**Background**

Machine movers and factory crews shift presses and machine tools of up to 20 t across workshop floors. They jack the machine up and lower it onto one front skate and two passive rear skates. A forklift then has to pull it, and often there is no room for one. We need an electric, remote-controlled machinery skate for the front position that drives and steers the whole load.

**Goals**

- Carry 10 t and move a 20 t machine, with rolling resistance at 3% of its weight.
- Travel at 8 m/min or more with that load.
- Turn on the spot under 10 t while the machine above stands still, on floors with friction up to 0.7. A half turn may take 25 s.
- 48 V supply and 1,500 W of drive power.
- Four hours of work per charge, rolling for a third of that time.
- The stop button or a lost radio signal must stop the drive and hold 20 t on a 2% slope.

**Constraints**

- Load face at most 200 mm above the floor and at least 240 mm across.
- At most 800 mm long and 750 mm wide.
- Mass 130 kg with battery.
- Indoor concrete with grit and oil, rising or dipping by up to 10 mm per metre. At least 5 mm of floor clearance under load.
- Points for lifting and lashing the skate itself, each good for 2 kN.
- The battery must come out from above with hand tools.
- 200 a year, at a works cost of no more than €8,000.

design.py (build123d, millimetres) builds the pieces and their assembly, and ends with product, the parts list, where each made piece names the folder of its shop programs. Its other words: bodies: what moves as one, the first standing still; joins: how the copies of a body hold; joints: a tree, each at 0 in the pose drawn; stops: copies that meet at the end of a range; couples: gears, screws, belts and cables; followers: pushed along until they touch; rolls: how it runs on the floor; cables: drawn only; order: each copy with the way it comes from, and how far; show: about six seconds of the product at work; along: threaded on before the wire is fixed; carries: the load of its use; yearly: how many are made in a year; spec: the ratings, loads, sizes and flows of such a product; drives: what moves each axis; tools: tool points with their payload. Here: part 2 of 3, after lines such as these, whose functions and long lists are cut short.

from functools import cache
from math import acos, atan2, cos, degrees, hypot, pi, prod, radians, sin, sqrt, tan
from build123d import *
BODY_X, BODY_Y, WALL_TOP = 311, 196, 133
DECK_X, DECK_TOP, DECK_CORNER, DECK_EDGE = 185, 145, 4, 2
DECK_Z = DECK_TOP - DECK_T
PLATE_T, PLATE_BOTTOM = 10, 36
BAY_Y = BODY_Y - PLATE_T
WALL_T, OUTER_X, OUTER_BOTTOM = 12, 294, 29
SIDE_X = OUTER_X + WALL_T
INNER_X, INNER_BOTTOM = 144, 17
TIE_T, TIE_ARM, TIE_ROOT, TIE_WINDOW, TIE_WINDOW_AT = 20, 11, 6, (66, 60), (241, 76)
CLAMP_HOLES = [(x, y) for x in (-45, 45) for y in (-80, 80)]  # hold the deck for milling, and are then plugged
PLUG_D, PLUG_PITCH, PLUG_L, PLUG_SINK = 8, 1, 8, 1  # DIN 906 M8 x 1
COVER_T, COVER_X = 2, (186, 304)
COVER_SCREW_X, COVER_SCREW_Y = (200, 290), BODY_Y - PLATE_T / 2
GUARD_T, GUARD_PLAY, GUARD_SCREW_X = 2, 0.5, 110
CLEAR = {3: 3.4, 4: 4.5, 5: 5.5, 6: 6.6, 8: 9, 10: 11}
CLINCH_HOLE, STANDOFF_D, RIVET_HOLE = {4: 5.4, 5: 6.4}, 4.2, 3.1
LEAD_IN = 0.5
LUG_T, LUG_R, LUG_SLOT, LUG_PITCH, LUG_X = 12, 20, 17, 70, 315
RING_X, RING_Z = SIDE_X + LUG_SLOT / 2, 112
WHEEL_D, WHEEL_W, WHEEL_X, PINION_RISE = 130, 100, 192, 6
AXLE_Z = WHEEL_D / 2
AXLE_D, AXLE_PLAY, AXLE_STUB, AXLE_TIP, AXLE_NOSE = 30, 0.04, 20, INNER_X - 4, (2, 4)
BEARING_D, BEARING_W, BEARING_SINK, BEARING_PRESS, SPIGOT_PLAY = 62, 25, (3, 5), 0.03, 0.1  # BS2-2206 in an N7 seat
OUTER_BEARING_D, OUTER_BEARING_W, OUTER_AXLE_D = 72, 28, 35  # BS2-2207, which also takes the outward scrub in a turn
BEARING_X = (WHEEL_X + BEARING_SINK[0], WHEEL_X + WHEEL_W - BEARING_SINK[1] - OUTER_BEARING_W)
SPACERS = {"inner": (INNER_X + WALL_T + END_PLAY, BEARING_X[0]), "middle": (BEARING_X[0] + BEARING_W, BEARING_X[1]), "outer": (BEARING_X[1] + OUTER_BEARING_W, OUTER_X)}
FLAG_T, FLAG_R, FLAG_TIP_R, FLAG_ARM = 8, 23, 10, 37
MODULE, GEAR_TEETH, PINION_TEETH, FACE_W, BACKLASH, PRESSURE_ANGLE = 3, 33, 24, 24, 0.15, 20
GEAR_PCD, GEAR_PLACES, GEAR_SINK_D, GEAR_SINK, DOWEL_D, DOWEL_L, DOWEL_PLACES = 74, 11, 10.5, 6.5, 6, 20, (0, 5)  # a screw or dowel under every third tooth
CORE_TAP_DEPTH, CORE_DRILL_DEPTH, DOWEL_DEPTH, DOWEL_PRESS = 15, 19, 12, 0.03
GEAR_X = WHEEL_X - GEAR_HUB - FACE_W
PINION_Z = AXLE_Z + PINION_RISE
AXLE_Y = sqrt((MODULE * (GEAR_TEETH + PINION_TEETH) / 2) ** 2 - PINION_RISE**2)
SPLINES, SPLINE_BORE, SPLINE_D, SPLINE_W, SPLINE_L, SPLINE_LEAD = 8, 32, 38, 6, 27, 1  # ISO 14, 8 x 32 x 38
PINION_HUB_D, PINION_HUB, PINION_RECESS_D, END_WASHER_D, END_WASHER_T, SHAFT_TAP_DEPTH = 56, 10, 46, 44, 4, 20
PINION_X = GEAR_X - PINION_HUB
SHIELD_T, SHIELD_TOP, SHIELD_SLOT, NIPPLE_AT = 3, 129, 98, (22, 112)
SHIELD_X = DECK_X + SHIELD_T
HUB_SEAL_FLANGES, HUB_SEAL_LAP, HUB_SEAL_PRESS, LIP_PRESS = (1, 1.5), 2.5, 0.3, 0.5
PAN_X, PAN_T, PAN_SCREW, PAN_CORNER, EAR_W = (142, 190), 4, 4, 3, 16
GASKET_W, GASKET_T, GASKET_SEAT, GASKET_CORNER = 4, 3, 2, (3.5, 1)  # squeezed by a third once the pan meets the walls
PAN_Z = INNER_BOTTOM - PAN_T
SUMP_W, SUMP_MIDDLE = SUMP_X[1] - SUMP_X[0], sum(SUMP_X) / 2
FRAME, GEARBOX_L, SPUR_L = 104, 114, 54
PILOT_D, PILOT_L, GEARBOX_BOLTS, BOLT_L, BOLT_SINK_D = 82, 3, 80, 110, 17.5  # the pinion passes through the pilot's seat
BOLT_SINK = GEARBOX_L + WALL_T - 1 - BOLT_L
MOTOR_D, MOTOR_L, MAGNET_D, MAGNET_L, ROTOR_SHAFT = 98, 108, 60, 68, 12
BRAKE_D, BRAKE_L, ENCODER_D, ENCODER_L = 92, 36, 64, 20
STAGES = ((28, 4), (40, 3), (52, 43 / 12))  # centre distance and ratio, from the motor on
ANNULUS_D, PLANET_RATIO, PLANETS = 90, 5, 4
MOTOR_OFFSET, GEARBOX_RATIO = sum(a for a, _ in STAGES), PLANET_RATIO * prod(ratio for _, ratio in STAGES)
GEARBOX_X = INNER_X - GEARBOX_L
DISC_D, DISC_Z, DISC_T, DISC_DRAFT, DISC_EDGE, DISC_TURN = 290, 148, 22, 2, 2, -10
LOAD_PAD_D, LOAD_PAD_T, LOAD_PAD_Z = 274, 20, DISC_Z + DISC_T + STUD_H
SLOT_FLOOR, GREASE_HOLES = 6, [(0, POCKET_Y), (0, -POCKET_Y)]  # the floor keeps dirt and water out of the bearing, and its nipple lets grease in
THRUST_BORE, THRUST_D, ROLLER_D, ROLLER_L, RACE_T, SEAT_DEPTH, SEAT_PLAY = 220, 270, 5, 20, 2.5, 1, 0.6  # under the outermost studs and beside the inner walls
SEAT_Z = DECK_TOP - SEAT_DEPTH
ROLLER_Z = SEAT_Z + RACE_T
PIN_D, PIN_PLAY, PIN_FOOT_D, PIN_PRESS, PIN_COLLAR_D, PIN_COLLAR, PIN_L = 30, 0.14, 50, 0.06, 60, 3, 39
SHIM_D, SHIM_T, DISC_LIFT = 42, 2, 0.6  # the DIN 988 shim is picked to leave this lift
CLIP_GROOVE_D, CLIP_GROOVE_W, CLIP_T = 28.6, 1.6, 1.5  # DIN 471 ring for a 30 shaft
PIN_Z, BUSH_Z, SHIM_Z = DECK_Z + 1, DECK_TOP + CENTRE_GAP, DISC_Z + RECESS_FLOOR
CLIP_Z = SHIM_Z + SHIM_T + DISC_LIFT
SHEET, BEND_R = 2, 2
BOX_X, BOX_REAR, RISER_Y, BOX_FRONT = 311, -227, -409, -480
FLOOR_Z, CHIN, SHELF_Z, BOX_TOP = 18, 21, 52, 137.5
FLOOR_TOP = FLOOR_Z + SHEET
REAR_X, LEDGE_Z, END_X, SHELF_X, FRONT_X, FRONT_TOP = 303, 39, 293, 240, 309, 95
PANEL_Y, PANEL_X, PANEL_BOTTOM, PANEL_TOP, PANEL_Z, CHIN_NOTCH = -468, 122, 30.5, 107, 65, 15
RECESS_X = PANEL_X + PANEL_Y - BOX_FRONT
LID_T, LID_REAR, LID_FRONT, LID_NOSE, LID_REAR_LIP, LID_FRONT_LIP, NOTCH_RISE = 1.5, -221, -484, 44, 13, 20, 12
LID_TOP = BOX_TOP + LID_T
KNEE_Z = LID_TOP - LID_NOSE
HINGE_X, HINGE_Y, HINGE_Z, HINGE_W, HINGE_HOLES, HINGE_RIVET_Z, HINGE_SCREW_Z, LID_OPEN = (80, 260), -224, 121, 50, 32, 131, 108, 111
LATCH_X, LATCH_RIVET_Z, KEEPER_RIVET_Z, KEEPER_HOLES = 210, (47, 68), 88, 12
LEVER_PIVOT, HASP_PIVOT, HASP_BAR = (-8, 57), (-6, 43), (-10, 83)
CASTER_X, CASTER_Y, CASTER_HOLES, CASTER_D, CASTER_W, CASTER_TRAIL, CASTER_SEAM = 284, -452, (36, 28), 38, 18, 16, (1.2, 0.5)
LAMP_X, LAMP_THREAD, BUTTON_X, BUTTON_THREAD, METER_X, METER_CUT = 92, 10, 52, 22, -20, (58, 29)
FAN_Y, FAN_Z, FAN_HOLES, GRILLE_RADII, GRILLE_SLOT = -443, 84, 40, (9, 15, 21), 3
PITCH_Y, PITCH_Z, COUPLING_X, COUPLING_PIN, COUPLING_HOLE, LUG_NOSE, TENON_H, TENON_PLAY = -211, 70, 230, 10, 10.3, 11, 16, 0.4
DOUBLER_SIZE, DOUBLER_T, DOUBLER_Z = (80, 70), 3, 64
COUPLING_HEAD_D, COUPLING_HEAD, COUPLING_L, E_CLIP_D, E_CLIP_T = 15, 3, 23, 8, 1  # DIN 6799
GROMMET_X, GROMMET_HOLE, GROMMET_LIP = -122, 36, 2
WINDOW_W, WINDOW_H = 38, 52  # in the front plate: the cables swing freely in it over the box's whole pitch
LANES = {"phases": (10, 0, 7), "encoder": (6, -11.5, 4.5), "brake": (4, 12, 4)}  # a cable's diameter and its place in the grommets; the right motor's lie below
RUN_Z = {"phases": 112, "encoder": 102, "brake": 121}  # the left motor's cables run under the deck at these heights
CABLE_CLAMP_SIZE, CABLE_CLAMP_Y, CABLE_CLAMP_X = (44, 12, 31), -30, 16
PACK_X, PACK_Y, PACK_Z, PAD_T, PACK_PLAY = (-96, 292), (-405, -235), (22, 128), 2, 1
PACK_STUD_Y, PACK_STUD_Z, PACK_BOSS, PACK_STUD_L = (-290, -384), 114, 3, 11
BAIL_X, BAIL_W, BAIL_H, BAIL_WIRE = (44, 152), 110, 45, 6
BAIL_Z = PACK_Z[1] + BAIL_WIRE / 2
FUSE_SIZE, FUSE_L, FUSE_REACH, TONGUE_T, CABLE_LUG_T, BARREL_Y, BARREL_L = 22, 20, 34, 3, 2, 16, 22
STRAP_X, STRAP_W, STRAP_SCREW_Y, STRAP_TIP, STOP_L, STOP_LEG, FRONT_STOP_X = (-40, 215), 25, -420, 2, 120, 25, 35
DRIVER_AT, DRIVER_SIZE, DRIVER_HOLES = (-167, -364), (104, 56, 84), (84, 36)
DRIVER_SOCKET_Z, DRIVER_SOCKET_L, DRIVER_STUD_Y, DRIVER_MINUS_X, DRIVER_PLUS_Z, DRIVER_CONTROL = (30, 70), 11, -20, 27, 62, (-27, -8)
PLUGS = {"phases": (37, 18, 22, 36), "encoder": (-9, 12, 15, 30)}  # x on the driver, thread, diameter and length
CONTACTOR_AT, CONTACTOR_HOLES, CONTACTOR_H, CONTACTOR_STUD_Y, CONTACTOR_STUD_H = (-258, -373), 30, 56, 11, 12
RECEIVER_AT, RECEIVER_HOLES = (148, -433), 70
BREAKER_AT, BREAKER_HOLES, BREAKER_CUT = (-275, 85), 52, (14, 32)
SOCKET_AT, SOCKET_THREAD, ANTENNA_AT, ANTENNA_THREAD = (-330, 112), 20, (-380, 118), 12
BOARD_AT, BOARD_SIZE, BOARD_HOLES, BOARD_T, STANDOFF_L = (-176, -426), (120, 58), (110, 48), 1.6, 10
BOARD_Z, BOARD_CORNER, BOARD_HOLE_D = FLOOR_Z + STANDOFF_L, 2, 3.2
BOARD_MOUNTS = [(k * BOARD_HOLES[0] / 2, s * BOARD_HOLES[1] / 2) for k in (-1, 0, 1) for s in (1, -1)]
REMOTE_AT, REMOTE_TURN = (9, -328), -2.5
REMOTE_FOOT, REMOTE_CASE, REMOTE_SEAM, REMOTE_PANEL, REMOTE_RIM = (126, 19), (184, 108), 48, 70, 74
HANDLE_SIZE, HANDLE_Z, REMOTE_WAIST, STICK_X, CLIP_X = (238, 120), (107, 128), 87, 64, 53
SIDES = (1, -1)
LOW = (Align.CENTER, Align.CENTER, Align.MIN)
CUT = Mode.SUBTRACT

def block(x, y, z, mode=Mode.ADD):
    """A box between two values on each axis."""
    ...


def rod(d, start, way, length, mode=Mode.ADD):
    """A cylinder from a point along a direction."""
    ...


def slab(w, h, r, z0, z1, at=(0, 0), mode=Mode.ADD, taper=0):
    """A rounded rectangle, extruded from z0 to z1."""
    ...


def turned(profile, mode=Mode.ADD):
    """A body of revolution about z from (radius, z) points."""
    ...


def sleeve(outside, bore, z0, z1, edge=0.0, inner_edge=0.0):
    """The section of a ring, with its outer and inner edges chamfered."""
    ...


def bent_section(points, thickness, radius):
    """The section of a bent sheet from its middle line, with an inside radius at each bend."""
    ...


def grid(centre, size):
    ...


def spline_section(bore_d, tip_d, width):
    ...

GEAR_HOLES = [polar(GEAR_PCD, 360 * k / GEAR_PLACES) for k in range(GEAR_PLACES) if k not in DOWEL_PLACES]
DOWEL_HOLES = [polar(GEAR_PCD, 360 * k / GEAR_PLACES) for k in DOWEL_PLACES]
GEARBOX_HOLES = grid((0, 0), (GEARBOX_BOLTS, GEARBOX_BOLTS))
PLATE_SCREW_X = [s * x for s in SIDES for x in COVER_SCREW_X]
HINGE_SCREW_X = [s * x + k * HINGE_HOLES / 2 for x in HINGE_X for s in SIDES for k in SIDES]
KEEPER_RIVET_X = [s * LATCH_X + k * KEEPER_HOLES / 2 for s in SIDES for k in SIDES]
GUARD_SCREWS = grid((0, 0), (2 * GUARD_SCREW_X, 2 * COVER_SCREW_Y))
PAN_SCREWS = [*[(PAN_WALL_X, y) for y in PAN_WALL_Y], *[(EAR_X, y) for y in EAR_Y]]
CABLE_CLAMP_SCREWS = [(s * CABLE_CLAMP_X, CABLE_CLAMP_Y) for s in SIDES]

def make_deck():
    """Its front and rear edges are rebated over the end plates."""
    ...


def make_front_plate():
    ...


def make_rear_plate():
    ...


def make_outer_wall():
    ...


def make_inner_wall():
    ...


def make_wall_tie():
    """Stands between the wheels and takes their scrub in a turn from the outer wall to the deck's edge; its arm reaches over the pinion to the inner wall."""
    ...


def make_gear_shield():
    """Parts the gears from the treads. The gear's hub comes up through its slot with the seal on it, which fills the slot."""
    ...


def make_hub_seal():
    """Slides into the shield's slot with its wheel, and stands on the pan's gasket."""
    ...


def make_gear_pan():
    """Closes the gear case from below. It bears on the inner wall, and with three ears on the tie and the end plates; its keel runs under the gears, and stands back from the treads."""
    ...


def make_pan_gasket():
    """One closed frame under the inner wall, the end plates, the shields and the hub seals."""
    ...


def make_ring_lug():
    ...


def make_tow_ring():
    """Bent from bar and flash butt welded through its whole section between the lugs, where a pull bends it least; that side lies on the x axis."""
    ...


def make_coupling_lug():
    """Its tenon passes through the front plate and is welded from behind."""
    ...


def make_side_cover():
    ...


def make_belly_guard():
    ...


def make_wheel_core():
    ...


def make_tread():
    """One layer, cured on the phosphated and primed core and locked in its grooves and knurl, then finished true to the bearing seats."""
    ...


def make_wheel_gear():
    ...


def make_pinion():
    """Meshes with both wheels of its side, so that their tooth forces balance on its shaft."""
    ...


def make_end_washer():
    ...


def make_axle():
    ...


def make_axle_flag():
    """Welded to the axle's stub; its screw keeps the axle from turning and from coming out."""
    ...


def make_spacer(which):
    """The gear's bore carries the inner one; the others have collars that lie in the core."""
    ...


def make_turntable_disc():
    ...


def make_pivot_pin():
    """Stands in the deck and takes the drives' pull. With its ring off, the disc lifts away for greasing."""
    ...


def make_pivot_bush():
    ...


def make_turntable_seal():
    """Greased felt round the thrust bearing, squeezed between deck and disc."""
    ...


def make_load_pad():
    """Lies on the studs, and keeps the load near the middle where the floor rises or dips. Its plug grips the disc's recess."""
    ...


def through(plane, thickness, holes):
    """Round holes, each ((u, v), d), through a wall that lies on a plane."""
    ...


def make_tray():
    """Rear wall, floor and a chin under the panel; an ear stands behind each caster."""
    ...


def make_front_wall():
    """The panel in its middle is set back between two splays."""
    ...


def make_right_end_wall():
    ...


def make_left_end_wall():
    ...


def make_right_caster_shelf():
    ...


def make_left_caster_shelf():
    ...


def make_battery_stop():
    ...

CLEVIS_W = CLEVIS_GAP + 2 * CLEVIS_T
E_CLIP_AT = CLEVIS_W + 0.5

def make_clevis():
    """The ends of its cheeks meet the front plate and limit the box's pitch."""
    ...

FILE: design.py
@cache
def make_wall_doubler():
    """Backs the tray's rear wall behind a clevis."""
    with BuildPart() as doubler:
        slab(*DOUBLER_SIZE, 8, 0, DOUBLER_T)
    return doubler.part


@cache
def make_coupling_pin():
    r, head = COUPLING_PIN / 2, COUPLING_HEAD_D / 2
    with BuildPart() as pin:
        turned([(0, -COUPLING_HEAD), (head, -COUPLING_HEAD), (head, 0), (r, 0), (r, COUPLING_L - 1), (r - 1, COUPLING_L), (0, COUPLING_L)])
        turned(sleeve(COUPLING_HEAD_D, E_CLIP_D, E_CLIP_AT, E_CLIP_AT + E_CLIP_T + 0.1), CUT)
    return pin.part


@cache
def make_lid():
    h = LID_T / 2
    shift = h * tan(radians(45 / 2))
    line = [(LID_REAR - h, LID_TOP - LID_REAR_LIP), (LID_REAR - h, LID_TOP - h), (LID_FRONT + LID_NOSE + shift, LID_TOP - h),
            (LID_FRONT + h, KNEE_Z - shift), (LID_FRONT + h, KNEE_Z - LID_FRONT_LIP)]
    with BuildPart() as lid:
        extrude(Plane.YZ * bent_section(line, LID_T, LID_T), BOX_X, both=True)
        with BuildSketch(Plane((0, LID_FRONT, KNEE_Z), x_dir=(1, 0, 0), z_dir=(0, -1, 1))):  # the notch over the panel
            Polygon((-RECESS_X, -2 * LID_FRONT_LIP), (RECESS_X, -2 * LID_FRONT_LIP), (RECESS_X, 2), (PANEL_X, NOTCH_RISE), (-PANEL_X, NOTCH_RISE), (-RECESS_X, 2), align=None)
        extrude(amount=LID_FRONT_LIP, both=True, mode=CUT)
        through(Plane.XZ.offset(-LID_FRONT), LID_T, [((x, KEEPER_RIVET_Z), RIVET_HOLE) for x in KEEPER_RIVET_X])
        through(Plane.XZ.offset(-LID_REAR), LID_T, [((x, HINGE_RIVET_Z), RIVET_HOLE) for x in HINGE_SCREW_X])
    return lid.part


@cache
def make_interface_board():
    with BuildPart() as board:
        slab(*BOARD_SIZE, BOARD_CORNER, 0, BOARD_T)
        with Locations(BOARD_MOUNTS):
            Hole(BOARD_HOLE_D / 2)
    return board.part


# ================================================================ Bought: fasteners and bearings
@cache
def make_cap_screw(d, length):
    head, key = {3: (5.5, 2.5), 4: (7, 3), 5: (8.5, 4), 6: (10, 5), 8: (13, 6), 10: (16, 8)}[d]
    with BuildPart() as screw:
        turned([(0, -length), (d / 2 - 0.5, -length), (d / 2, 0.5 - length), (d / 2, 0), (head / 2, 0), (head / 2, 0.9 * d), (head / 2 - 0.1 * d, d), (0, d)])
        with BuildSketch(Plane.XY.offset(d)):
            RegularPolygon(key / 2, 6, major_radius=False)
        extrude(amount=-0.55 * d, mode=CUT)
    return screw.part


@cache
def make_button_screw(d, length):
    high, (head, key) = 0.55 * d, {3: (2.85, 2), 4: (3.8, 2.5), 5: (4.75, 3), 8: (7, 5)}[d]
    with BuildPart() as screw:
        with BuildSketch(Plane.XZ):
            with BuildLine():
                Polyline((0.4 * head, high), (0, high), (0, -length), (0.38 * d, -length), (d / 2, 0.12 * d - length), (d / 2, 0), (head, 0), (head, 0.15 * high))
                RadiusArc((head, 0.15 * high), (0.4 * head, high), -1.2 * d)
            make_face()
        revolve(axis=Axis.Z)
        with BuildSketch(Plane.XY.offset(high)):
            RegularPolygon(key / 2, 6, major_radius=False)
        extrude(amount=-0.6 * high, mode=CUT)
    return screw.part


@cache
def make_nut(d, flats, high, collar=0.0):
    with BuildPart() as nut:
        with BuildSketch():
            RegularPolygon(flats / 2, 6, major_radius=False)
        extrude(amount=high)
        if collar:
            turned([(0, high), (0.47 * flats, high), (0.4 * flats, high + collar), (0, high + collar)])
        Hole(d / 2)
    return nut.part


@cache
def make_ring(outside, inside, high, edge=0.0, inner_edge=0.0):
    """Washers, shims, standoffs and the rings of bearings."""
    with BuildPart() as ring:
        turned(sleeve(outside, inside, 0, high, edge, inner_edge))
    return ring.part


@cache
def make_clinch_nut(d):
    with BuildPart() as nut:
        Cylinder({4: 7.9, 5: 8.7}[d] / 2, 2, align=LOW)
        rod(CLINCH_HOLE[d], (0, 0, 0), (0, 0, -1), 0.9)
        Hole(d / 2)
    return nut.part


@cache
def make_rivet():
    with BuildPart() as rivet:
        with BuildSketch(Plane.XZ):
            with BuildLine():
                Polyline((2.6, 0), (1.5, 0), (1.5, -3), (2.6, -3))
                RadiusArc((2.6, -3), (0, -4.8), 2.8)
                Line((0, -4.8), (0, 1.8))
                RadiusArc((0, 1.8), (2.6, 0), 2.8)
            make_face()
        revolve(axis=Axis.Z)
    return rivet.part


@cache
def make_dowel():
    with BuildPart() as dowel:
        turned(sleeve(DOWEL_D, 0, 0, DOWEL_L, 0.6))
    return dowel.part


@cache
def make_grease_nipple():
    """Its head points along y."""
    with BuildPart() as nipple:
        rod(6, (0, 0, 0), (0, 0, -1), 5.5)
        slab(9, 9, 1, 0, 12)
        rod(4.5, (0, 0, 7.5), (0, 1, 0), 9)
        with Locations((0, 10.5, 7.5)):
            Sphere(6.5 / 2)
    return nipple.part


@cache
def make_flush_nipple():
    with BuildPart() as nipple:
        with BuildSketch():
            RegularPolygon(7 / 2, 6, major_radius=False)
        extrude(amount=3)
        rod(6, (0, 0, 0), (0, 0, -1), 5.5)
        turned([(0, 1), (3, 3), (0, 3)], CUT)
    return nipple.part


@cache
def make_breather():
    with BuildPart() as breather:
        with BuildSketch():
            RegularPolygon(8 / 2, 6, major_radius=False)
        extrude(amount=4)
        turned([(0, 4), (3.5, 4), (3, 8), (0, 8)])
        rod(6, (0, 0, 0), (0, 0, -1), 5.5)
    return breather.part


@cache
def make_deck_plug():
    with BuildPart() as plug:
        turned(sleeve(PLUG_D, 0, -PLUG_L, 0, LEAD_IN))
        with BuildSketch():
            RegularPolygon(4 / 2, 6, major_radius=False)
        extrude(amount=-PLUG_L / 2, mode=CUT)
    return plug.part


@cache
def make_screwed_plug(kind):
    """Its coupling nut goes over the driver's socket."""
    _, neck_d, d, length = PLUGS[kind]
    tail = LANES[kind][0] / 2 + 2
    with BuildPart() as plug:
        turned([(0, 0), (d / 2, 0), (d / 2, 13), (d / 2 - 1, 14), (d / 2 - 1, length - 8), (tail, length), (0, length)])
        rod(neck_d, (0, 0, 0), (0, 0, 1), DRIVER_SOCKET_L - 1, CUT)
    return plug.part


@cache
def make_e_clip():
    with BuildPart() as clip:
        with BuildSketch():
            Circle(E_CLIP_D)
            Circle(E_CLIP_D / 2, mode=CUT)
            Polygon((0, -3.3), (3, -3.3), (9, -5), (9, 5), (3, 3.3), (0, 3.3), align=None, mode=CUT)
        extrude(amount=E_CLIP_T)
    return clip.part


@cache
def make_retaining_ring():
    with BuildPart() as ring:
        with BuildSketch():
            with Locations((-0.7, 0)):
                Circle(CLIP_GROOVE_D / 2 + 2.8)
            with Locations([(16.5, s * 3.5) for s in SIDES]):
                Circle(2.8)
                Circle(1, mode=CUT)
            Circle(CLIP_GROOVE_D / 2, mode=CUT)
            Rectangle(PIN_D, 2, align=(Align.MIN, Align.CENTER), mode=CUT)
        extrude(amount=CLIP_T)
    return ring.part


@cache
def make_thrust_cage():
    with BuildPart() as cage:
        turned(sleeve(THRUST_D, THRUST_BORE, 1, ROLLER_D - 1))
        with Locations((0, 0, ROLLER_D / 2)), PolarLocations((THRUST_D + THRUST_BORE) / 4, 72):
            Cylinder(ROLLER_D / 2, ROLLER_L, rotation=(0, 90, 0))
    return cage.part


@cache
def make_box_grommet():
    """Slit to take cables with their plugs; each hole grips one cable and relieves the plugs of pull."""
    b, lip = GROMMET_HOLE / 2, GROMMET_HOLE / 2 + GROMMET_LIP
    with BuildPart() as grommet:
        turned([(0, -GROMMET_LIP), (lip - 1, -GROMMET_LIP), (lip, 0), (b, 0), (b, SHEET), (lip, SHEET), (lip - 1, SHEET + GROMMET_LIP), (0, SHEET + GROMMET_LIP)])
        for d, x, y in LANES.values():
            with Locations([(x, s * y) for s in SIDES]):
                Hole(d / 2)
    return grommet.part


@cache
def make_frame_grommet():
    """Open: it lines the window's edge, and grips nothing."""
    with BuildPart() as grommet:
        for z, high, over in ((-GROMMET_LIP, GROMMET_LIP, GROMMET_LIP), (0, PLATE_T, 0), (PLATE_T, GROMMET_LIP, GROMMET_LIP)):
            with BuildSketch(Plane.XY.offset(z)):
                SlotOverall(WINDOW_H + 2 * over, WINDOW_W + 2 * over, rotation=90)
                SlotOverall(WINDOW_H - 2 * GROMMET_LIP, WINDOW_W - 2 * GROMMET_LIP, rotation=90, mode=CUT)
            extrude(amount=high)
    return grommet.part


@cache
def make_cable_clamp():
    """Hangs under the deck, and holds the fixed end of the left motor's service loops."""
    w, d, h = CABLE_CLAMP_SIZE
    with BuildPart() as clamp:
        slab(w, d, 3, -h, 0)
        through(Plane.XZ, d, [((0, z - DECK_Z), LANES[kind][0]) for kind, z in RUN_Z.items()])
        with Locations([(s * CABLE_CLAMP_X, 0) for s in SIDES]):
            Hole(CLEAR[4] / 2)
    return clamp.part


# ================================================================ Bought: gearmotor (z along the output, 0 at the motor's flange; the motor lies toward -x)
SHAFT_AT = [-sum(a for a, _ in STAGES[k:]) for k in range(len(STAGES))] + [0]
STAGE_Z, PLANET_Z, CARRIER_T = ((5, 23), (34, 50), (5, 33)), (60, 102), 4
STAGE_D = [(2 * a / (1 + ratio), 2 * a * ratio / (1 + ratio)) for a, ratio in STAGES]
SUN_D = ANNULUS_D / (PLANET_RATIO - 1)
JOURNAL, JOURNAL_Z, OUTPUT_JOURNAL, RUNNING = 12, 1.5, 60, 0.06
SPLINE_Z = PINION_X - GEARBOX_X
SHAFT_END = SPLINE_Z + SPLINE_L - 0.5  # short of the pinion's face, so that the end washer clamps it
POWER_PLUG, POWER_PLUG_Z, ENCODER_PLUG = (48, -37), 48, ENCODER_D / 2 + 8
BRAKE_LEAD, BRAKE_LEAD_Z, DUCT_D = (34, -46), 16, 5  # the brake's cable runs in a duct through the case and the motor's terminal box


@cache
def make_gearbox_case():
    with BuildPart() as case:
        slab(MOTOR_OFFSET + FRAME, FRAME, 8, 0, SPUR_L, (-MOTOR_OFFSET / 2, 0))
        slab(FRAME, FRAME, 8, SPUR_L, GEARBOX_L)
        turned(sleeve(PILOT_D - AXLE_PLAY, 0, GEARBOX_L - 2, GEARBOX_L + PILOT_L, 1))
        for k, (z0, z1) in enumerate(STAGE_Z):
            for x, d in zip(SHAFT_AT[k:], STAGE_D[k]):
                rod(d + 4, (x, 0, z0 - 0.2), (0, 0, 1), z1 - z0 + 0.4, CUT)
        for x in SHAFT_AT[1:]:
            rod(JOURNAL + RUNNING, (x, 0, JOURNAL_Z), (0, 0, 1), SPUR_L - 2 * JOURNAL_Z, CUT)
        rod(STAGE_D[1][0], (SHAFT_AT[1], 0, STAGE_Z[0][1]), (0, 0, 1), STAGE_Z[1][0] - STAGE_Z[0][1], CUT)
        rod(ROTOR_SHAFT + 2, (SHAFT_AT[0], 0, 0), (0, 0, 1), SPUR_L, CUT)
        rod(DUCT_D, (SHAFT_AT[0] + BRAKE_LEAD[0], BRAKE_LEAD[1], 0), (0, 0, 1), SPUR_L, CUT)
        turned(sleeve(SUN_D, 0, STAGE_Z[-1][1], PLANET_Z[0]), CUT)
        turned(sleeve(ANNULUS_D, 0, PLANET_Z[0] - CARRIER_T - 0.2, PLANET_Z[1] + CARRIER_T + 0.2), CUT)
        turned(sleeve(OUTPUT_JOURNAL + RUNNING, 0, PLANET_Z[1], GEARBOX_L + PILOT_L), CUT)
        with Locations(Plane.XY.reverse()), Locations(GEARBOX_HOLES):
            CounterBoreHole(CLEAR[10] / 2, BOLT_SINK_D / 2, BOLT_SINK)
    return case.part


@cache
def make_gearbox_cluster(stage):
    """The wheel of one stage with the pinion of the next, at their pitch circles. The last pinion is the sun."""
    pinions = [*zip((d for d, _ in STAGE_D), STAGE_Z), (SUN_D, PLANET_Z)]
    with BuildPart() as cluster:
        turned(sleeve(JOURNAL, 0, JOURNAL_Z + 0.2, SPUR_L - JOURNAL_Z - 0.2))
        turned(sleeve(STAGE_D[stage][1] - 0.2, 0, *STAGE_Z[stage]))
        d, (z0, z1) = pinions[stage + 1]
        turned(sleeve(d - 0.2, 0, min(z0, STAGE_Z[stage][1]), z1 - 0.2))
    return cluster.part


@cache
def make_gearbox_output():
    """The carrier with its planets at their pitch circles, and the splined shaft."""
    z0, z1 = PLANET_Z
    with BuildPart() as output:
        turned(sleeve(ANNULUS_D - 10, SUN_D + 2, z0 - CARRIER_T, z0))
        with Locations((0, 0, z0)), PolarLocations((ANNULUS_D + SUN_D) / 4, PLANETS):
            Cylinder((ANNULUS_D - SUN_D) / 4 - 0.1, z1 - z0, align=LOW)
        turned(sleeve(ANNULUS_D - 10, 0, z1, z1 + CARRIER_T))
        turned(sleeve(OUTPUT_JOURNAL, 0, z1, SPLINE_Z))
        extrude(Plane.XY.offset(SPLINE_Z) * spline_section(SPLINE_BORE - RUNNING, SPLINE_D - 0.6, SPLINE_W - RUNNING), SHAFT_END - SPLINE_Z)
        rod(8, (0, 0, SHAFT_END), (0, 0, -1), SHAFT_TAP_DEPTH, CUT)
    return output.part


@cache
def make_motor_stator():
    with BuildPart() as stator:
        slab(FRAME, FRAME, 8, -12, 0)
        rod(MOTOR_D - 6, (0, 0, 0), (0, 0, -1), MOTOR_L)
        with Locations((0, 0, -MOTOR_L + 6)), PolarLocations(MOTOR_D / 2 - 2, 24):
            Box(4, 3, MOTOR_L - 18, align=LOW)  # fins
        slab(28, 28, 3, -36, -12, POWER_PLUG)  # terminal box
        block((25, 45), (-FRAME / 2, -20), (-36, -12))
        rod(18, (*POWER_PLUG, -12), (0, 0, -1), POWER_PLUG_Z - 12)
        rod(MAGNET_D + 1, (0, 0, -14), (0, 0, -1), MOTOR_L - 28, CUT)
        Hole((ROTOR_SHAFT + RUNNING) / 2)
        with Locations(BRAKE_LEAD):
            Hole(DUCT_D / 2)
    return stator.part


@cache
def make_motor_rotor():
    """Its shaft runs on past the pinion, through the gearbox, to the brake."""
    z0, z1 = STAGE_Z[0]
    with BuildPart() as rotor:
        rod(ROTOR_SHAFT, (0, 0, z0), (0, 0, -1), z0 + MOTOR_L + 11)
        rod(STAGE_D[0][0] - 0.2, (0, 0, z0), (0, 0, 1), z1 - z0)
        rod(ROTOR_SHAFT - 2, (0, 0, z1), (0, 0, 1), SPUR_L + 2 - z1)
        rod(68, (0, 0, SPUR_L + 2), (0, 0, 1), 7)  # brake disc
        rod(20, (0, 0, -14.2), (0, 0, -1), MOTOR_L - 28.4)
        rod(MAGNET_D, (0, 0, (MAGNET_L - MOTOR_L) / 2), (0, 0, -1), MAGNET_L)
        rod(40, (0, 0, -MOTOR_L - 8), (0, 0, -1), 2)  # encoder disc
    return rotor.part


@cache
def make_motor_brake():
    with BuildPart() as brake:
        turned(sleeve(BRAKE_D, ROTOR_SHAFT + 4, 0, BRAKE_L, 1.5))
        rod(70, (0, 0, 1.8), (0, 0, 1), 7.4, CUT)
        slab(16, 22, 3, BRAKE_LEAD_Z, BRAKE_L - 4, (BRAKE_LEAD[0] - 3, BRAKE_LEAD[1] + 6))  # terminal box
    return brake.part


@cache
def make_motor_encoder():
    with BuildPart() as encoder:
        turned(sleeve(ENCODER_D, 0, -ENCODER_L, 0, 2))
        rod(14, (0, 0, -ENCODER_L / 2), (1, 0, 0), ENCODER_PLUG)
        rod(ENCODER_D - 10, (0, 0, 0), (0, 0, -1), ENCODER_L - 8, CUT)
    return encoder.part


# ================================================================ Bought: casters, hinges and latches
@cache
def make_caster_plate():
    with BuildPart() as plate:
        slab(CASTER_HOLES[0] + 11, CASTER_HOLES[1] + 10, 4, -2, 0)
        rod(8, (0, 0, -2), (0, 0, -1), 8)
        rod(14, (0, 0, -8.1), (0, 0, -1), 2)
        with Locations(grid((0, 0), CASTER_HOLES)):
            Hole(CLEAR[4] / 2)
    return plate.part


CASTER_DROP = CASTER_D / 2 - SHELF_Z


@cache
def make_caster_fork():
    half = CASTER_W / 2 + 0.5
    with BuildPart() as fork:
        turned([(0, -2.05), (14, -2.05), (16, -4.5), (16, -8), (0, -8)])
        for s in SIDES:
            with BuildSketch(Plane.YZ.offset(s * half)):
                Polygon((11, -7), (-20, -7), (-CASTER_TRAIL - 6, CASTER_DROP), (-CASTER_TRAIL + 4, CASTER_DROP - 4), (7, -19), align=None)
                with Locations((-CASTER_TRAIL, CASTER_DROP)):
                    Circle(6)
            extrude(amount=s * 2)
            rod(8, (s * (half + 2), -CASTER_TRAIL, CASTER_DROP), (s, 0, 0), 1.5)
        block((-half - 2, half + 2), (-20, 0), (-8, -6))
        rod(5, (-half, -CASTER_TRAIL, CASTER_DROP), (1, 0, 0), 2 * half)
        Hole(8.1 / 2, 9)
    return fork.part


@cache
def make_caster_hub():
    with BuildPart() as hub:
        turned(sleeve(24, 5.1, -CASTER_W / 2 - 0.3, CASTER_W / 2 + 0.3, 1))
    return hub.part


@cache
def make_caster_tyre():
    with BuildPart() as tyre:
        turned(sleeve(CASTER_D, 24, -CASTER_W / 2, CASTER_W / 2))
        fillet([e for e in tyre.edges().filter_by(GeomType.CIRCLE) if e.radius > 15], 5)
        turned(sleeve(CASTER_D + 1, CASTER_D - 2 * CASTER_SEAM[1], -CASTER_SEAM[0] / 2, CASTER_SEAM[0] / 2), CUT)  # seam round the middle
    return tyre.part


@cache
def make_hinge_leaf(on_lid):
    """About its pin, which lies along x."""
    w, third = HINGE_W / 2, HINGE_W / 6
    y, z, hole_z, hole = ((0, 1.5), (0, 14), HINGE_RIVET_Z, RIVET_HOLE) if on_lid else ((-3, -1.5), (0, -19), HINGE_SCREW_Z, CLEAR[4])
    with BuildPart() as leaf:
        block((-w, w), y, z)
        rod(6, (-w, 0, 0), (1, 0, 0), HINGE_W)
        if on_lid:
            for s in SIDES:
                rod(6.6, (s * (third - 0.1), 0, 0), (s, 0, 0), w, CUT)
            rod(3, (-w, 0, 0), (1, 0, 0), HINGE_W, CUT)
        else:
            rod(6.6, (-third, 0, 0), (1, 0, 0), 2 * third, CUT)
            rod(3, (-w, 0, 0), (1, 0, 0), HINGE_W)
        through(Plane.XZ, 3, [((s * HINGE_HOLES / 2, hole_z - HINGE_Z), hole) for s in SIDES])
    return leaf.part


def cheeks(x0, x1, outline, eyes):
    """A latch part's two side plates, between x0 and x1 on each side."""
    for s in SIDES:
        with BuildSketch(Plane.YZ.offset(s * x0)) as cheek:
            Polygon(*outline, align=None)
            for at, r in eyes:
                with Locations(at):
                    Circle(r)
        extrude(cheek.sketch, x1 - x0, dir=(s, 0, 0))


@cache
def make_latch_base():
    with BuildPart() as base:
        with BuildSketch(Plane.XZ):
            with Locations((0, sum(LATCH_RIVET_Z) / 2)):
                RectangleRounded(28, 29, 6)
        extrude(amount=1)
        cheeks(5.8, 7, [(0, 48), (0, 66), (-9, 60), (-9, 54)], [(LEVER_PIVOT, 3.2)])
        rod(3, (-8.4, *LEVER_PIVOT), (1, 0, 0), 16.8)
        through(Plane.XZ, 1, [((0, z), RIVET_HOLE) for z in LATCH_RIVET_Z])
    return base.part


@cache
def make_latch_lever():
    with BuildPart() as lever:
        cheeks(7.2, 8.4, [(-4.8, 57), (-11.2, 57), (-10.5, 41), (-15, 29), (-13.5, 29), (0, 38.5), (0, 41.5), (-3, 44)], [(LEVER_PIVOT, 3.2)])
        extrude(Plane.YZ * bent_section([(-10, 40), (-16, 25), (-20, 22)], 1.2, 3), 12, both=True)
        fillet([edge for edge in lever.edges() if edge.center().Y < -19.9 and edge.length < 2], 2.5)  # corners of the finger tab
        for s in SIDES:
            block((s * 8.4, s * 12), (-20, 0), (34, 45), CUT)
            rod(3, (s * 7.2, *HASP_PIVOT), (s, 0, 0), 3.2)
            rod(5.5, (s * 10.4, *HASP_PIVOT), (s, 0, 0), 1.2)  # rivet head
        rod(3.1, (-9, *LEVER_PIVOT), (1, 0, 0), 18, CUT)
    return lever.part


@cache
def make_latch_hasp():
    with BuildPart() as hasp:
        cheeks(8.7, 10.2, [(-3, 43), (-8.5, 66), (-8.5, 83), (-11.5, 83), (-13.5, 70), (-13.5, 50), (-9, 42)], [(HASP_PIVOT, 3.2), (HASP_BAR, 2)])
        block((-10.2, 10.2), (-13.5, -12.3), (50, 70))
        rod(3, (-10.2, *HASP_BAR), (1, 0, 0), 20.4)
        rod(3.1, (-11, *HASP_PIVOT), (1, 0, 0), 22, CUT)
    return hasp.part


@cache
def make_latch_keeper():
    lip, hook, seat = LID_FRONT - BOX_FRONT, HASP_BAR[0] - 1.5, HASP_BAR[1] - 1.6
    with BuildPart() as keeper:
        with BuildSketch(Plane.XZ.offset(-lip)):
            with Locations((0, 86.5)):
                RectangleRounded(22, 13, 3)
        extrude(amount=1.5)
        block((-6, 6), (hook - 1.5, lip), (seat - 1.5, seat))
        block((-6, 6), (hook - 1.5, hook), (seat, seat + 2))
        through(Plane.XZ.offset(-lip), 1.5, [((s * KEEPER_HOLES / 2, KEEPER_RIVET_Z), RIVET_HOLE) for s in SIDES])
    return keeper.part


# ================================================================ Bought: electrics (panel parts: the panel's face at z = 0, the body below)
@cache
def make_battery_pack():
    with BuildPart() as pack:
        block(PACK_X, PACK_Y, PACK_Z)
        fillet(pack.edges().filter_by(Axis.Z), 4)
        for y in PACK_STUD_Y:
            rod(20, (PACK_X[0], y, PACK_STUD_Z), (-1, 0, 0), PACK_BOSS)
            rod(8, (PACK_X[0], y, PACK_STUD_Z), (-1, 0, 0), PACK_BOSS + PACK_STUD_L)
        rod(14, (PACK_X[0], SOCKET_AT[0], SOCKET_AT[1]), (-1, 0, 0), 12)  # charge port
        for x in BAIL_X:
            for s in SIDES:
                eye = sum(PACK_Y) / 2 + s * (BAIL_W + BAIL_WIRE + 1) / 2
                block((x - 8, x + 8), (eye, eye + s * 10), (PACK_Z[1], BAIL_Z + BAIL_WIRE / 2 + 2))
                rod(BAIL_WIRE + 0.4, (x, eye, BAIL_Z), (0, s, 0), 10, CUT)
    return pack.part


@cache
def make_pack_handle():
    """A bail that folds flat under the lid, about its ends on the y axis."""
    y = BAIL_W / 2
    with BuildPart() as bail:
        with BuildLine() as path:
            FilletPolyline((0, y), (BAIL_H, y), (BAIL_H, -y), (0, -y), radius=12)
        with BuildSketch(Plane((0, y, 0), z_dir=(1, 0, 0))):
            Circle(BAIL_WIRE / 2)
        sweep(path=path.wire())
        for s in SIDES:
            rod(BAIL_WIRE - 0.2, (0, s * (y - BAIL_WIRE / 2 - 0.2), 0), (0, s, 0), 16)
    return bail.part


# The fuse's parts: z along the studs, 0 on the face of the pack's terminal, whose stud lies at x = -FUSE_REACH.
CABLE_LUG_Z = TONGUE_T + FUSE_L
FUSE_STUD_L = CABLE_LUG_Z + CABLE_LUG_T + 10


@cache
def make_fuse_holder():
    """A copper tongue. Its own stud is insulated from it, so that the current reaches the cable only through the fuse."""
    with BuildPart() as holder:
        slab(FUSE_REACH + FUSE_SIZE, FUSE_SIZE, 4, 0, TONGUE_T, (-FUSE_REACH / 2, 0))
        with Locations((-FUSE_REACH, 0)):
            Hole(8.4 / 2)
        Hole(12 / 2)
    return holder.part


@cache
def make_fuse_insulator():
    """Moulded round the stud's head, and on through the tongue."""
    with BuildPart() as insulator:
        turned([(0, 1 - PACK_BOSS), (10, 1 - PACK_BOSS), (10, 0), (6, 0), (6, TONGUE_T), (4, TONGUE_T), (4, 0), (0, 0)])
    return insulator.part


@cache
def make_fuse_stud():
    with BuildPart() as stud:
        Cylinder(8 / 2, FUSE_STUD_L, align=LOW)
    return stud.part


@cache
def make_main_fuse():
    with BuildPart() as fuse:
        slab(FUSE_SIZE, FUSE_SIZE, 3, 0, FUSE_L)
        Hole(10 / 2)
    return fuse.part


@cache
def make_cable_lug():
    with BuildPart() as lug:
        slab(BARREL_Y + 13, 16, 5, 0, CABLE_LUG_T, ((3 - BARREL_Y) / 2, 0))
        rod(9, (-BARREL_Y, 0, 0), (0, 0, 1), BARREL_L)
        Hole(8.4 / 2)
    return lug.part


@cache
def make_fuse_boot():
    """Covers both live studs, and grips the lug's barrel."""
    w, at = FUSE_REACH + FUSE_SIZE, (-FUSE_REACH / 2, 0)
    with BuildPart() as boot:
        slab(w + 4, FUSE_SIZE + 4, 4, 0, FUSE_STUD_L + 3, at)
        slab(w + 0.4, FUSE_SIZE + 0.4, 2, 0, FUSE_STUD_L + 1, at, CUT)
        rod(13, (-BARREL_Y, 0, FUSE_STUD_L + 1), (0, 0, 1), 8)
        with Locations((-BARREL_Y, 0)):
            Hole(8.5 / 2)
    return boot.part


@cache
def make_control_fuse():
    """A closed holder on a ring tongue, which is screwed to the terminal that it taps."""
    with BuildPart() as holder:
        slab(20, 11, 5, 0, 1.5, (4.5, 0))
        slab(24, 12, 2, 0, 12, (21, 0))
        Hole(CLEAR[5] / 2)
    return holder.part


@cache
def make_motor_driver():
    """Stands upright, so that its sockets lie well apart and far from the grommet."""
    w, d, h = DRIVER_SIZE
    with BuildPart() as driver:
        slab(w, d, 4, 0, h)
        with Locations((0, -d / 2, h / 2)), GridLocations(8, 1, 11, 1):
            Box(4, 16, h - 28, mode=CUT)  # fins
        for x, neck_d, _, _ in PLUGS.values():
            for z in DRIVER_SOCKET_Z:
                rod(neck_d, (x, d / 2, z), (0, 1, 0), DRIVER_SOCKET_L)
        rod(14, (DRIVER_MINUS_X, DRIVER_STUD_Y, h), (0, 0, 1), 12)
        rod(14, (-w / 2 + 1, DRIVER_STUD_Y, DRIVER_PLUS_Z), (-1, 0, 0), 13)
        slab(22, 12, 1, h, h + 10, DRIVER_CONTROL)
        with Locations(grid((0, 0), DRIVER_HOLES)):
            Hole(4 / 2, 8)
    return driver.part


@cache
def make_contactor():
    with BuildPart() as contactor:
        slab(40, 54, 5, 0, 9)
        rod(40, (0, 0, 0), (0, 0, 1), CONTACTOR_H)
        for s in SIDES:
            rod(12, (0, s * CONTACTOR_STUD_Y, CONTACTOR_H), (0, 0, 1), CONTACTOR_STUD_H)
            rod(5, (0, s * CONTACTOR_STUD_Y, CONTACTOR_H + CONTACTOR_STUD_H), (0, 0, -1), 9, CUT)
            rod(4, (0, s * CONTACTOR_HOLES / 2, 0), (0, 0, 1), 8, CUT)
        block((-5, 5), (-29, -16), (30, 40))  # coil plug
    return contactor.part

@cache
def make_receiver():
    with BuildPart() as receiver:
        slab(96, 42, 4, 0, 30)
        block((-40, -22), (-4, 4), (30, 36))  # harness plug
        rod(8, (10, 0, 30), (0, 0, 1), 8)  # antenna plug
        with Locations([(s * RECEIVER_HOLES / 2, 0) for s in SIDES]):
            Hole(4 / 2, 8)
    return receiver.part


@cache
def make_breaker():
    with BuildPart() as breaker:
        slab(19, 63, 2, -SHEET - 45, -SHEET)
        slab(BREAKER_CUT[0] - 0.6, BREAKER_CUT[1] - 0.6, 1, -SHEET, 2)
        block((-4, 4), (2, 8), (2, 12))
        for s in SIDES:
            rod(10, (0, s * 22, -SHEET - 45), (0, 0, -1), 12)
            rod(3, (0, s * BREAKER_HOLES / 2, -SHEET), (0, 0, -1), 8, CUT)
    return breaker.part


@cache
def make_panel_part(head, high, thread, length, hollow=0, hollow_depth=0, grooves=()):
    """Lamp, button, socket and antenna: a head on a threaded neck."""
    with BuildPart() as part:
        turned([(0, -length), (thread / 2, -length), (thread / 2, 0), (head / 2, 0), (head / 2, high - 1), (head / 2 - 1, high), (0, high)])
        if hollow:
            rod(hollow, (0, 0, high), (0, 0, -1), hollow_depth, CUT)
        for z in grooves:
            turned(sleeve(head, head - 1.6, z, z + 1), CUT)
    return part.part


@cache
def make_cap(d, high, edge):
    """Lenses, button caps and knob caps."""
    with BuildPart() as cap:
        Cylinder(d / 2, high, align=LOW)
        fillet(cap.edges().sort_by(Axis.Z)[-1], edge)
    return cap.part


@cache
def make_meter():
    w, h = METER_CUT
    with BuildPart() as meter:
        slab(62, 36, 4, 0, 3)
        block((-w / 2 + 0.2, w / 2 - 0.2), (-h / 2 + 0.2, h / 2 - 0.2), (-16, 0))
        with BuildSketch(Plane.XZ):  # barbs
            Polygon((-w / 2 - 0.5, -SHEET), (-w / 2 + 0.2, -8), (w / 2 - 0.2, -8), (w / 2 + 0.5, -SHEET), align=None)
        extrude(amount=5, both=True)
        block((-18, 16), (-10, 10), (2, 3), CUT)
        rod(6, (23, 0, 3), (0, 0, 1), 0.8)
        block((-5, 5), (-3, 3), (-22, -16))
    return meter.part


@cache
def make_pane(w, h):
    with BuildPart() as pane:
        Box(w, h, 1, align=LOW)
    return pane.part


@cache
def make_fan():
    with BuildPart() as fan:
        slab(50, 50, 4, 0, 15)
        Hole(47 / 2)
        rod(22, (0, 0, 1), (0, 0, 1), 13)
        with Locations((0, 0, 8)), PolarLocations(16, 7):
            Box(13, 12, 1, rotation=(35, 0, 0))
        with Locations((0, 0, 1)):
            Box(48, 3, 2, align=LOW)
        with Locations(grid((0, 0), (FAN_HOLES, FAN_HOLES))):
            Hole(3 / 2)
    return fan.part


# ================================================================ Bought: remote
@cache
def make_remote_case():
    with BuildPart() as case:
        slab(REMOTE_FOOT[0], REMOTE_CASE[1], 4, 0, REMOTE_FOOT[1])
        slab(*REMOTE_CASE, 10, REMOTE_FOOT[1], REMOTE_SEAM)
    return case.part


@cache
def make_remote_guard():
    w, d = HANDLE_SIZE
    low, top = HANDLE_Z
    with BuildPart() as horns:
        slab(w, d, 32, REMOTE_RIM - 1, top + 2)
        slab(w - 34, d - 16, 22, REMOTE_RIM - 1, top + 2, mode=CUT)
        with BuildSketch(Plane.XZ) as side:
            with BuildLine():
                Polyline((0, REMOTE_WAIST), (0, REMOTE_RIM - 1), (88, REMOTE_RIM - 1))
                Spline((88, REMOTE_RIM - 1), (81, 86), (81, 100), (92, low), tangents=((-1, 1), (1, 0)))
                Polyline((92, low), (w / 2 + 1, low), (w / 2 + 1, top), (105, top))
                Spline((105, top), (80, 125), (60, 118), (49, 101), (34, REMOTE_WAIST), tangents=((-1, 0), (-1, 0)))
                Line((34, REMOTE_WAIST), (0, REMOTE_WAIST))
            make_face()
            mirror(about=Plane.YZ)
        extrude(side.sketch, d, both=True, mode=Mode.INTERSECT)
        crown = [edge for face in horns.faces() if face.normal_at().Z > 0.3 for edge in face.edges()]
        fillet([edge for edge in crown if crown.count(edge) == 1], 2.5)
        for y in (-27, -9, 9, 27):  # finger grips
            rod(22, (-w, y, low - 7.5), (1, 0, 0), 2 * w, CUT)
        with Locations([(s * (w / 2 - 8), 0, top) for s in SIDES]), GridLocations(3, 1, 3, 1):  # ribs for the palms
            Box(1.2, d / 2, 1.6, mode=CUT)
    with BuildPart() as guard:
        slab(REMOTE_CASE[0] + 2, REMOTE_CASE[1] + 2, 11, REMOTE_SEAM, REMOTE_RIM - 9)
        slab(REMOTE_CASE[0] + 10, d - 1, 15, REMOTE_RIM - 9, REMOTE_RIM)
        fillet(guard.edges().group_by(Axis.Z)[-1], 2)
        for s in SIDES:
            block((s * 28, s * 78), (-d / 2, -d / 2 + 6), (REMOTE_SEAM + 5, REMOTE_RIM))  # pads of the belt clips
        slab(REMOTE_CASE[0] + 2, d - 16, 12, REMOTE_PANEL - 2, REMOTE_RIM, mode=CUT)
        add(horns.part)
    return guard.part


@cache
def make_remote_panel():
    with BuildPart() as panel:
        slab(REMOTE_CASE[0] + 1.6, HANDLE_SIZE[1] - 16.4, 12, 0, 2)
    return panel.part


@cache
def make_joystick():
    with BuildPart() as stick:
        turned([(0, 0), (27, 0), (27, 4), (25, 6), (21, 6), (20, 2), (18, 2), (16.5, 4.5), (15, 2.5), (13, 5.5), (11.5, 3.5), (9.5, 7), (8, 5),
                (4.5, 9), (4.5, 15), (6.5, 18), (6.5, 36), (5, 38), (0, 38)])
        with Locations((0, 0, 6)), PolarLocations(23.2, 4, 45):  # the bezel's screws
            Hole(3 / 2, 1)
    return stick.part


@cache
def make_stop_button():
    with BuildPart() as button:
        turned([(0, 0), (11, 0), (11, 3), (14.5, 5), (14.5, 12), (12.5, 14.5), (7, 16), (0, 16)])
    return button.part


@cache
def make_toggle():
    with BuildPart() as toggle:
        with BuildSketch():
            RegularPolygon(8, 6)
        extrude(amount=4)
        turned([(0, 4), (6, 4), (6, 10), (2.5, 14), (2, 24), (2.5, 27), (1.5, 29), (0, 29)])
    return toggle.part


@cache
def make_knob():
    with BuildPart() as knob:
        turned([(0, 0), (8.5, 0), (8.5, 3), (6.5, 4), (5.5, 19), (0, 19)])
    return knob.part


@cache
def make_belt_clip():
    with BuildPart() as clip:
        slab(34, 14, 2, 0, 2)
        block((-17, 17), (5.5, 7), (0, 7))
        for s in SIDES:
            rod(4, (s * 12, -2, 2), (0, 0, 1), 1)
    return clip.part


# ================================================================ Places
def facing(origin, way, x=None):
    """A place whose z points along way."""
    return Plane(origin, x_dir=x or ((0, 1, 0) if way[0] else (1, 0, 0)), z_dir=way).location


def both_sides(*places):
    """The left drive is the right one, turned half round."""
    return [Rot(0, 0, turn) * place for turn in (0, 180) for place in places]


RIGHT, LEFT, REAR, FRONT, UP, DOWN = (1, 0, 0), (-1, 0, 0), (0, 1, 0), (0, -1, 0), (0, 0, 1), (0, 0, -1)


def across(x, y=0, z=0):
    return facing((x, y, z), RIGHT)


def on_axles(x, place=Location()):
    return both_sides(*[across(x, -s * AXLE_Y, AXLE_Z) * place for s in SIDES])


def on_wheels(x, places=(Location(),)):
    """Each wheel is turned so that a gap of its gear faces the pinion's tooth."""
    turned_wheels = []
    for y in (-AXLE_Y, AXLE_Y):
        toward = degrees(atan2(AXLE_Z - PINION_Z, y))
        angle = toward + 180 + 180 / GEAR_TEETH + toward * PINION_TEETH / GEAR_TEETH
        turned_wheels += [across(x, y, AXLE_Z) * Rot(0, 0, angle) * place for place in places]
    return both_sides(*turned_wheels)


def on_gearbox(x=0, y=0, z=0):
    return both_sides(across(GEARBOX_X, 0, PINION_Z) * Pos(x, y, z))


def on_panel(x, out=0):
    return facing((x, PANEL_Y - out, PANEL_Z), FRONT)


def on_left_wall(at, out=0):
    return facing((-END_X - SHEET - out, *at), LEFT, FRONT)


def on_fuse(z=0, x=0):
    return facing((PACK_X[0] - PACK_BOSS, PACK_STUD_Y[0] + FUSE_REACH, PACK_STUD_Z), LEFT) * Pos(x, 0, z)


def driver_socket(kind, row, out=0):
    return (DRIVER_AT[0] + PLUGS[kind][0], DRIVER_AT[1] + DRIVER_SIZE[1] / 2 + 1 + out, FLOOR_TOP + DRIVER_SOCKET_Z[row])


def on_remote(x=0, y=0, z=REMOTE_PANEL):
    return Pos(*REMOTE_AT, LID_TOP) * Rot(0, 0, REMOTE_TURN) * Pos(x, y, z)


FLIP = Rot(180, 0, 0)
CASTERS = [Pos(s * CASTER_X, CASTER_Y, SHELF_Z) for s in SIDES]
CASTER_WHEELS = [place * across(0, -CASTER_TRAIL, CASTER_DROP) for place in CASTERS]
CASTER_BOLTS = [at for s in SIDES for at in grid((s * CASTER_X, CASTER_Y), CASTER_HOLES)]
LATCHES = [Pos(s * LATCH_X, BOX_FRONT, 0) for s in SIDES]
HINGES = [Pos(s * x, HINGE_Y, HINGE_Z) for x in HINGE_X for s in SIDES]
FLAGS = both_sides(across(SIDE_X, -AXLE_Y, AXLE_Z), across(SIDE_X, AXLE_Y, AXLE_Z) * Rot(0, 0, 180))
SHIELDS = both_sides(facing((SHIELD_X, 0, 0), LEFT, FRONT), across(DECK_X))
CONTACT_IN, CONTACT_OUT = [(CONTACTOR_AT[0], CONTACTOR_AT[1] + s * CONTACTOR_STUD_Y) for s in SIDES]
CONTACT_TOP = FLOOR_TOP + CONTACTOR_H + CONTACTOR_STUD_H

if __name__ == "__main__":
    assembly = Compound(children=[
        Pos(0, 0, DECK_Z) * make_deck(),  # Deck-1
        *[Pos(*at, DECK_TOP - PLUG_SINK) * make_deck_plug() for at in CLAMP_HOLES],  # Deck plug
        facing((0, -BAY_Y, 0), FRONT) * make_front_plate(),  # Front plate-1
        facing((0, BODY_Y, 0), FRONT) * make_rear_plate(),  # Rear plate-1
        *[p * make_outer_wall() for p in both_sides(across(OUTER_X))],  # Outer wall
        *[p * make_inner_wall() for p in both_sides(across(INNER_X))],  # Inner wall
        *[p * make_wall_tie() for p in both_sides(facing((0, TIE_T / 2, 0), FRONT))],  # Wall tie
        *[p * make_gear_shield() for p in SHIELDS],  # Gear shield
        *[p * make_grease_nipple() for p in both_sides(across(SHIELD_X, -NIPPLE_AT[0], NIPPLE_AT[1]))],  # Grease nipple
        *[p * make_breather() for p in both_sides(across(SHIELD_X, *NIPPLE_AT))],  # Breather
        *[p * make_hub_seal() for p in on_axles(DECK_X - HUB_SEAL_FLANGES[0])],  # Hub seal
        *[p * make_gear_pan() for p in both_sides(Location())],  # Gear pan
        *[p * make_pan_gasket() for p in both_sides(Pos(SUMP_MIDDLE, 0, INNER_BOTTOM - GASKET_SEAT))],  # Pan gasket
        *[p * make_button_screw(PAN_SCREW, 12) for p in both_sides(*[facing((*at, PAN_Z), DOWN) for at in PAN_SCREWS])],  # Pan screw
        *[p * make_ring_lug() for p in both_sides(*[facing((RING_X, -s * AXLE_Y + (k * LUG_PITCH + LUG_T) / 2, RING_Z), FRONT) for s in SIDES for k in SIDES])],  # Ring lug
        *[p * make_tow_ring() for p in both_sides(*[across(RING_X, -s * AXLE_Y, RING_Z) for s in SIDES])],  # Tow ring
        *[across(s * COUPLING_X - PLATE_T / 2, PITCH_Y, PITCH_Z) * make_coupling_lug() for s in SIDES],  # Coupling lug
        *[p * make_side_cover() for p in both_sides(Pos(0, 0, WALL_TOP))],  # Side cover
        *[Pos(x, s * COVER_SCREW_Y, WALL_TOP + COVER_T) * make_cap_screw(5, 10) for x in PLATE_SCREW_X for s in SIDES],  # Cover screw
        Pos(0, 0, INNER_BOTTOM - GUARD_T) * make_belly_guard(),  # Belly guard-1
        *[facing((*at, INNER_BOTTOM - GUARD_T), DOWN) * make_button_screw(5, 10) for at in GUARD_SCREWS],  # Guard screw
        facing((GROMMET_X, -BAY_Y, PITCH_Z), FRONT) * make_frame_grommet(),  # Frame grommet-1
        Pos(0, CABLE_CLAMP_Y, DECK_Z) * make_cable_clamp(),  # Cable clamp-1
        *[facing((*at, DECK_Z - CABLE_CLAMP_SIZE[2]), DOWN) * make_cap_screw(4, 40) for at in CABLE_CLAMP_SCREWS],  # Clamp screw

        *[p * make_gearbox_case() for p in on_gearbox()],  # Gearbox case
        *[p * make_gearbox_cluster(0) for p in on_gearbox(SHAFT_AT[1])],  # Gearbox first shaft
        *[p * make_gearbox_cluster(1) for p in on_gearbox(SHAFT_AT[2])],  # Gearbox second shaft
        *[p * make_gearbox_cluster(2) for p in on_gearbox()],  # Gearbox sun shaft
        *[p * make_gearbox_output() for p in on_gearbox()],  # Gearbox output
        *[p * make_motor_stator() for p in on_gearbox(-MOTOR_OFFSET)],  # Motor stator
        *[p * make_motor_rotor() for p in on_gearbox(-MOTOR_OFFSET)],  # Motor rotor
        *[p * make_motor_brake() for p in on_gearbox(-MOTOR_OFFSET, 0, SPUR_L)],  # Motor brake
        *[p * make_motor_encoder() for p in on_gearbox(-MOTOR_OFFSET, 0, -MOTOR_L)],  # Motor encoder
        *[p * Pos(*at) * FLIP * make_cap_screw(10, BOLT_L) for p in on_gearbox(z=BOLT_SINK) for at in GEARBOX_HOLES],  # Gearbox bolt
        *[p * make_pinion() for p in on_gearbox(z=SPLINE_Z)],  # Pinion
        *[p * make_end_washer() for p in on_gearbox(z=SPLINE_Z + SPLINE_L)],  # End washer
        *[p * make_button_screw(8, 20) for p in on_gearbox(z=SPLINE_Z + SPLINE_L + END_WASHER_T)],  # Shaft screw

        *[p * make_wheel_core() for p in on_wheels(WHEEL_X)],  # Wheel core
        *[p * make_tread() for p in on_wheels(WHEEL_X)],  # Tread
        *[p * make_wheel_gear() for p in on_wheels(GEAR_X)],  # Wheel gear
        *[p * make_cap_screw(6, 40) for p in on_wheels(GEAR_X + GEAR_SINK, [Pos(*at) * FLIP for at in GEAR_HOLES])],  # Gear screw
        *[p * make_dowel() for p in on_wheels(WHEEL_X + DOWEL_DEPTH - 2 - DOWEL_L, [Pos(*at) for at in DOWEL_HOLES])],  # Gear dowel
        *[p * make_ring(BEARING_D, 46.1, BEARING_W, 1) for p in on_axles(BEARING_X[0])],  # Bearing outer ring
        *[p * make_ring(46, AXLE_D, BEARING_W, 0, 1) for p in on_axles(BEARING_X[0])],  # Bearing inner ring
        *[p * make_ring(OUTER_BEARING_D, 53.1, OUTER_BEARING_W, 1) for p in on_axles(BEARING_X[1])],  # Large bearing outer ring
        *[p * make_ring(53, OUTER_AXLE_D, OUTER_BEARING_W, 0, 1) for p in on_axles(BEARING_X[1])],  # Large bearing inner ring
        *[p * make_spacer("inner") for p in on_axles(SPACERS["inner"][0])],  # Inner spacer
        *[p * make_spacer("middle") for p in on_axles(SPACERS["middle"][0])],  # Middle spacer
        *[p * make_spacer("outer") for p in on_axles(SPACERS["outer"][0])],  # Outer spacer
        *[p * make_axle() for p in on_axles(AXLE_TIP)],  # Axle
        *[p * make_axle_flag() for p in FLAGS],  # Axle flag
        *[p * Pos(FLAG_ARM, 0, FLAG_T) * make_ring(16, 8.4, 1.6) for p in FLAGS],  # Flag washer
        *[p * Pos(FLAG_ARM, 0, FLAG_T + 1.6) * make_cap_screw(8, 20) for p in FLAGS],  # Flag screw

        Pos(0, 0, PIN_Z) * make_pivot_pin(),  # Pivot pin-1
        Pos(0, 0, DECK_TOP) * make_turntable_seal(),  # Turntable seal-1
        Pos(0, 0, SEAT_Z) * make_ring(THRUST_D, THRUST_BORE, RACE_T),  # Thrust base race-1
        Pos(0, 0, ROLLER_Z) * make_thrust_cage(),  # Thrust cage-1
        Pos(0, 0, ROLLER_Z + ROLLER_D) * make_ring(THRUST_D, THRUST_BORE, RACE_T),  # Thrust race-1
        Pos(0, 0, DISC_Z) * Rot(0, 0, DISC_TURN) * make_turntable_disc(),  # Turntable disc-1
        *[Rot(0, 0, DISC_TURN) * Pos(*at, DISC_Z + SLOT_FLOOR) * make_flush_nipple() for at in GREASE_HOLES],  # Turntable nipple
        Pos(0, 0, BUSH_Z) * make_pivot_bush(),  # Pivot bush-1
        Pos(0, 0, SHIM_Z) * make_ring(SHIM_D, PIN_D + 0.1, SHIM_T),  # Pivot shim-1
        Pos(0, 0, CLIP_Z) * make_retaining_ring(),  # Retaining ring-1
        Pos(0, 0, LOAD_PAD_Z) * make_load_pad(),  # Load pad-1

        Location() * make_tray(),  # Tray-1
        Location() * make_front_wall(),  # Front wall-1
        across(END_X) * make_right_end_wall(),  # Right end wall-1
        across(-END_X - SHEET) * make_left_end_wall(),  # Left end wall-1
        Location() * make_right_caster_shelf(),  # Right caster shelf-1
        Location() * make_left_caster_shelf(),  # Left caster shelf-1
        Pos(PACK_X[0] - PACK_PLAY, sum(PACK_Y) / 2, FLOOR_TOP) * make_battery_stop(),  # Battery stop-1
        Pos(FRONT_STOP_X, PACK_Y[0] - PACK_PLAY, FLOOR_TOP) * Rot(0, 0, 90) * make_battery_stop(),  # Battery stop-2
        *[facing((s * COUPLING_X, BOX_REAR - SHEET, DOUBLER_Z), FRONT) * make_wall_doubler() for s in SIDES],  # Wall doubler
        *[Pos(s * COUPLING_X, PITCH_Y, PITCH_Z) * make_clevis() for s in SIDES],  # Clevis
        *[facing((s * (COUPLING_X + CLEVIS_W / 2), PITCH_Y, PITCH_Z), (-s, 0, 0)) * make_coupling_pin() for s in SIDES],  # Coupling pin
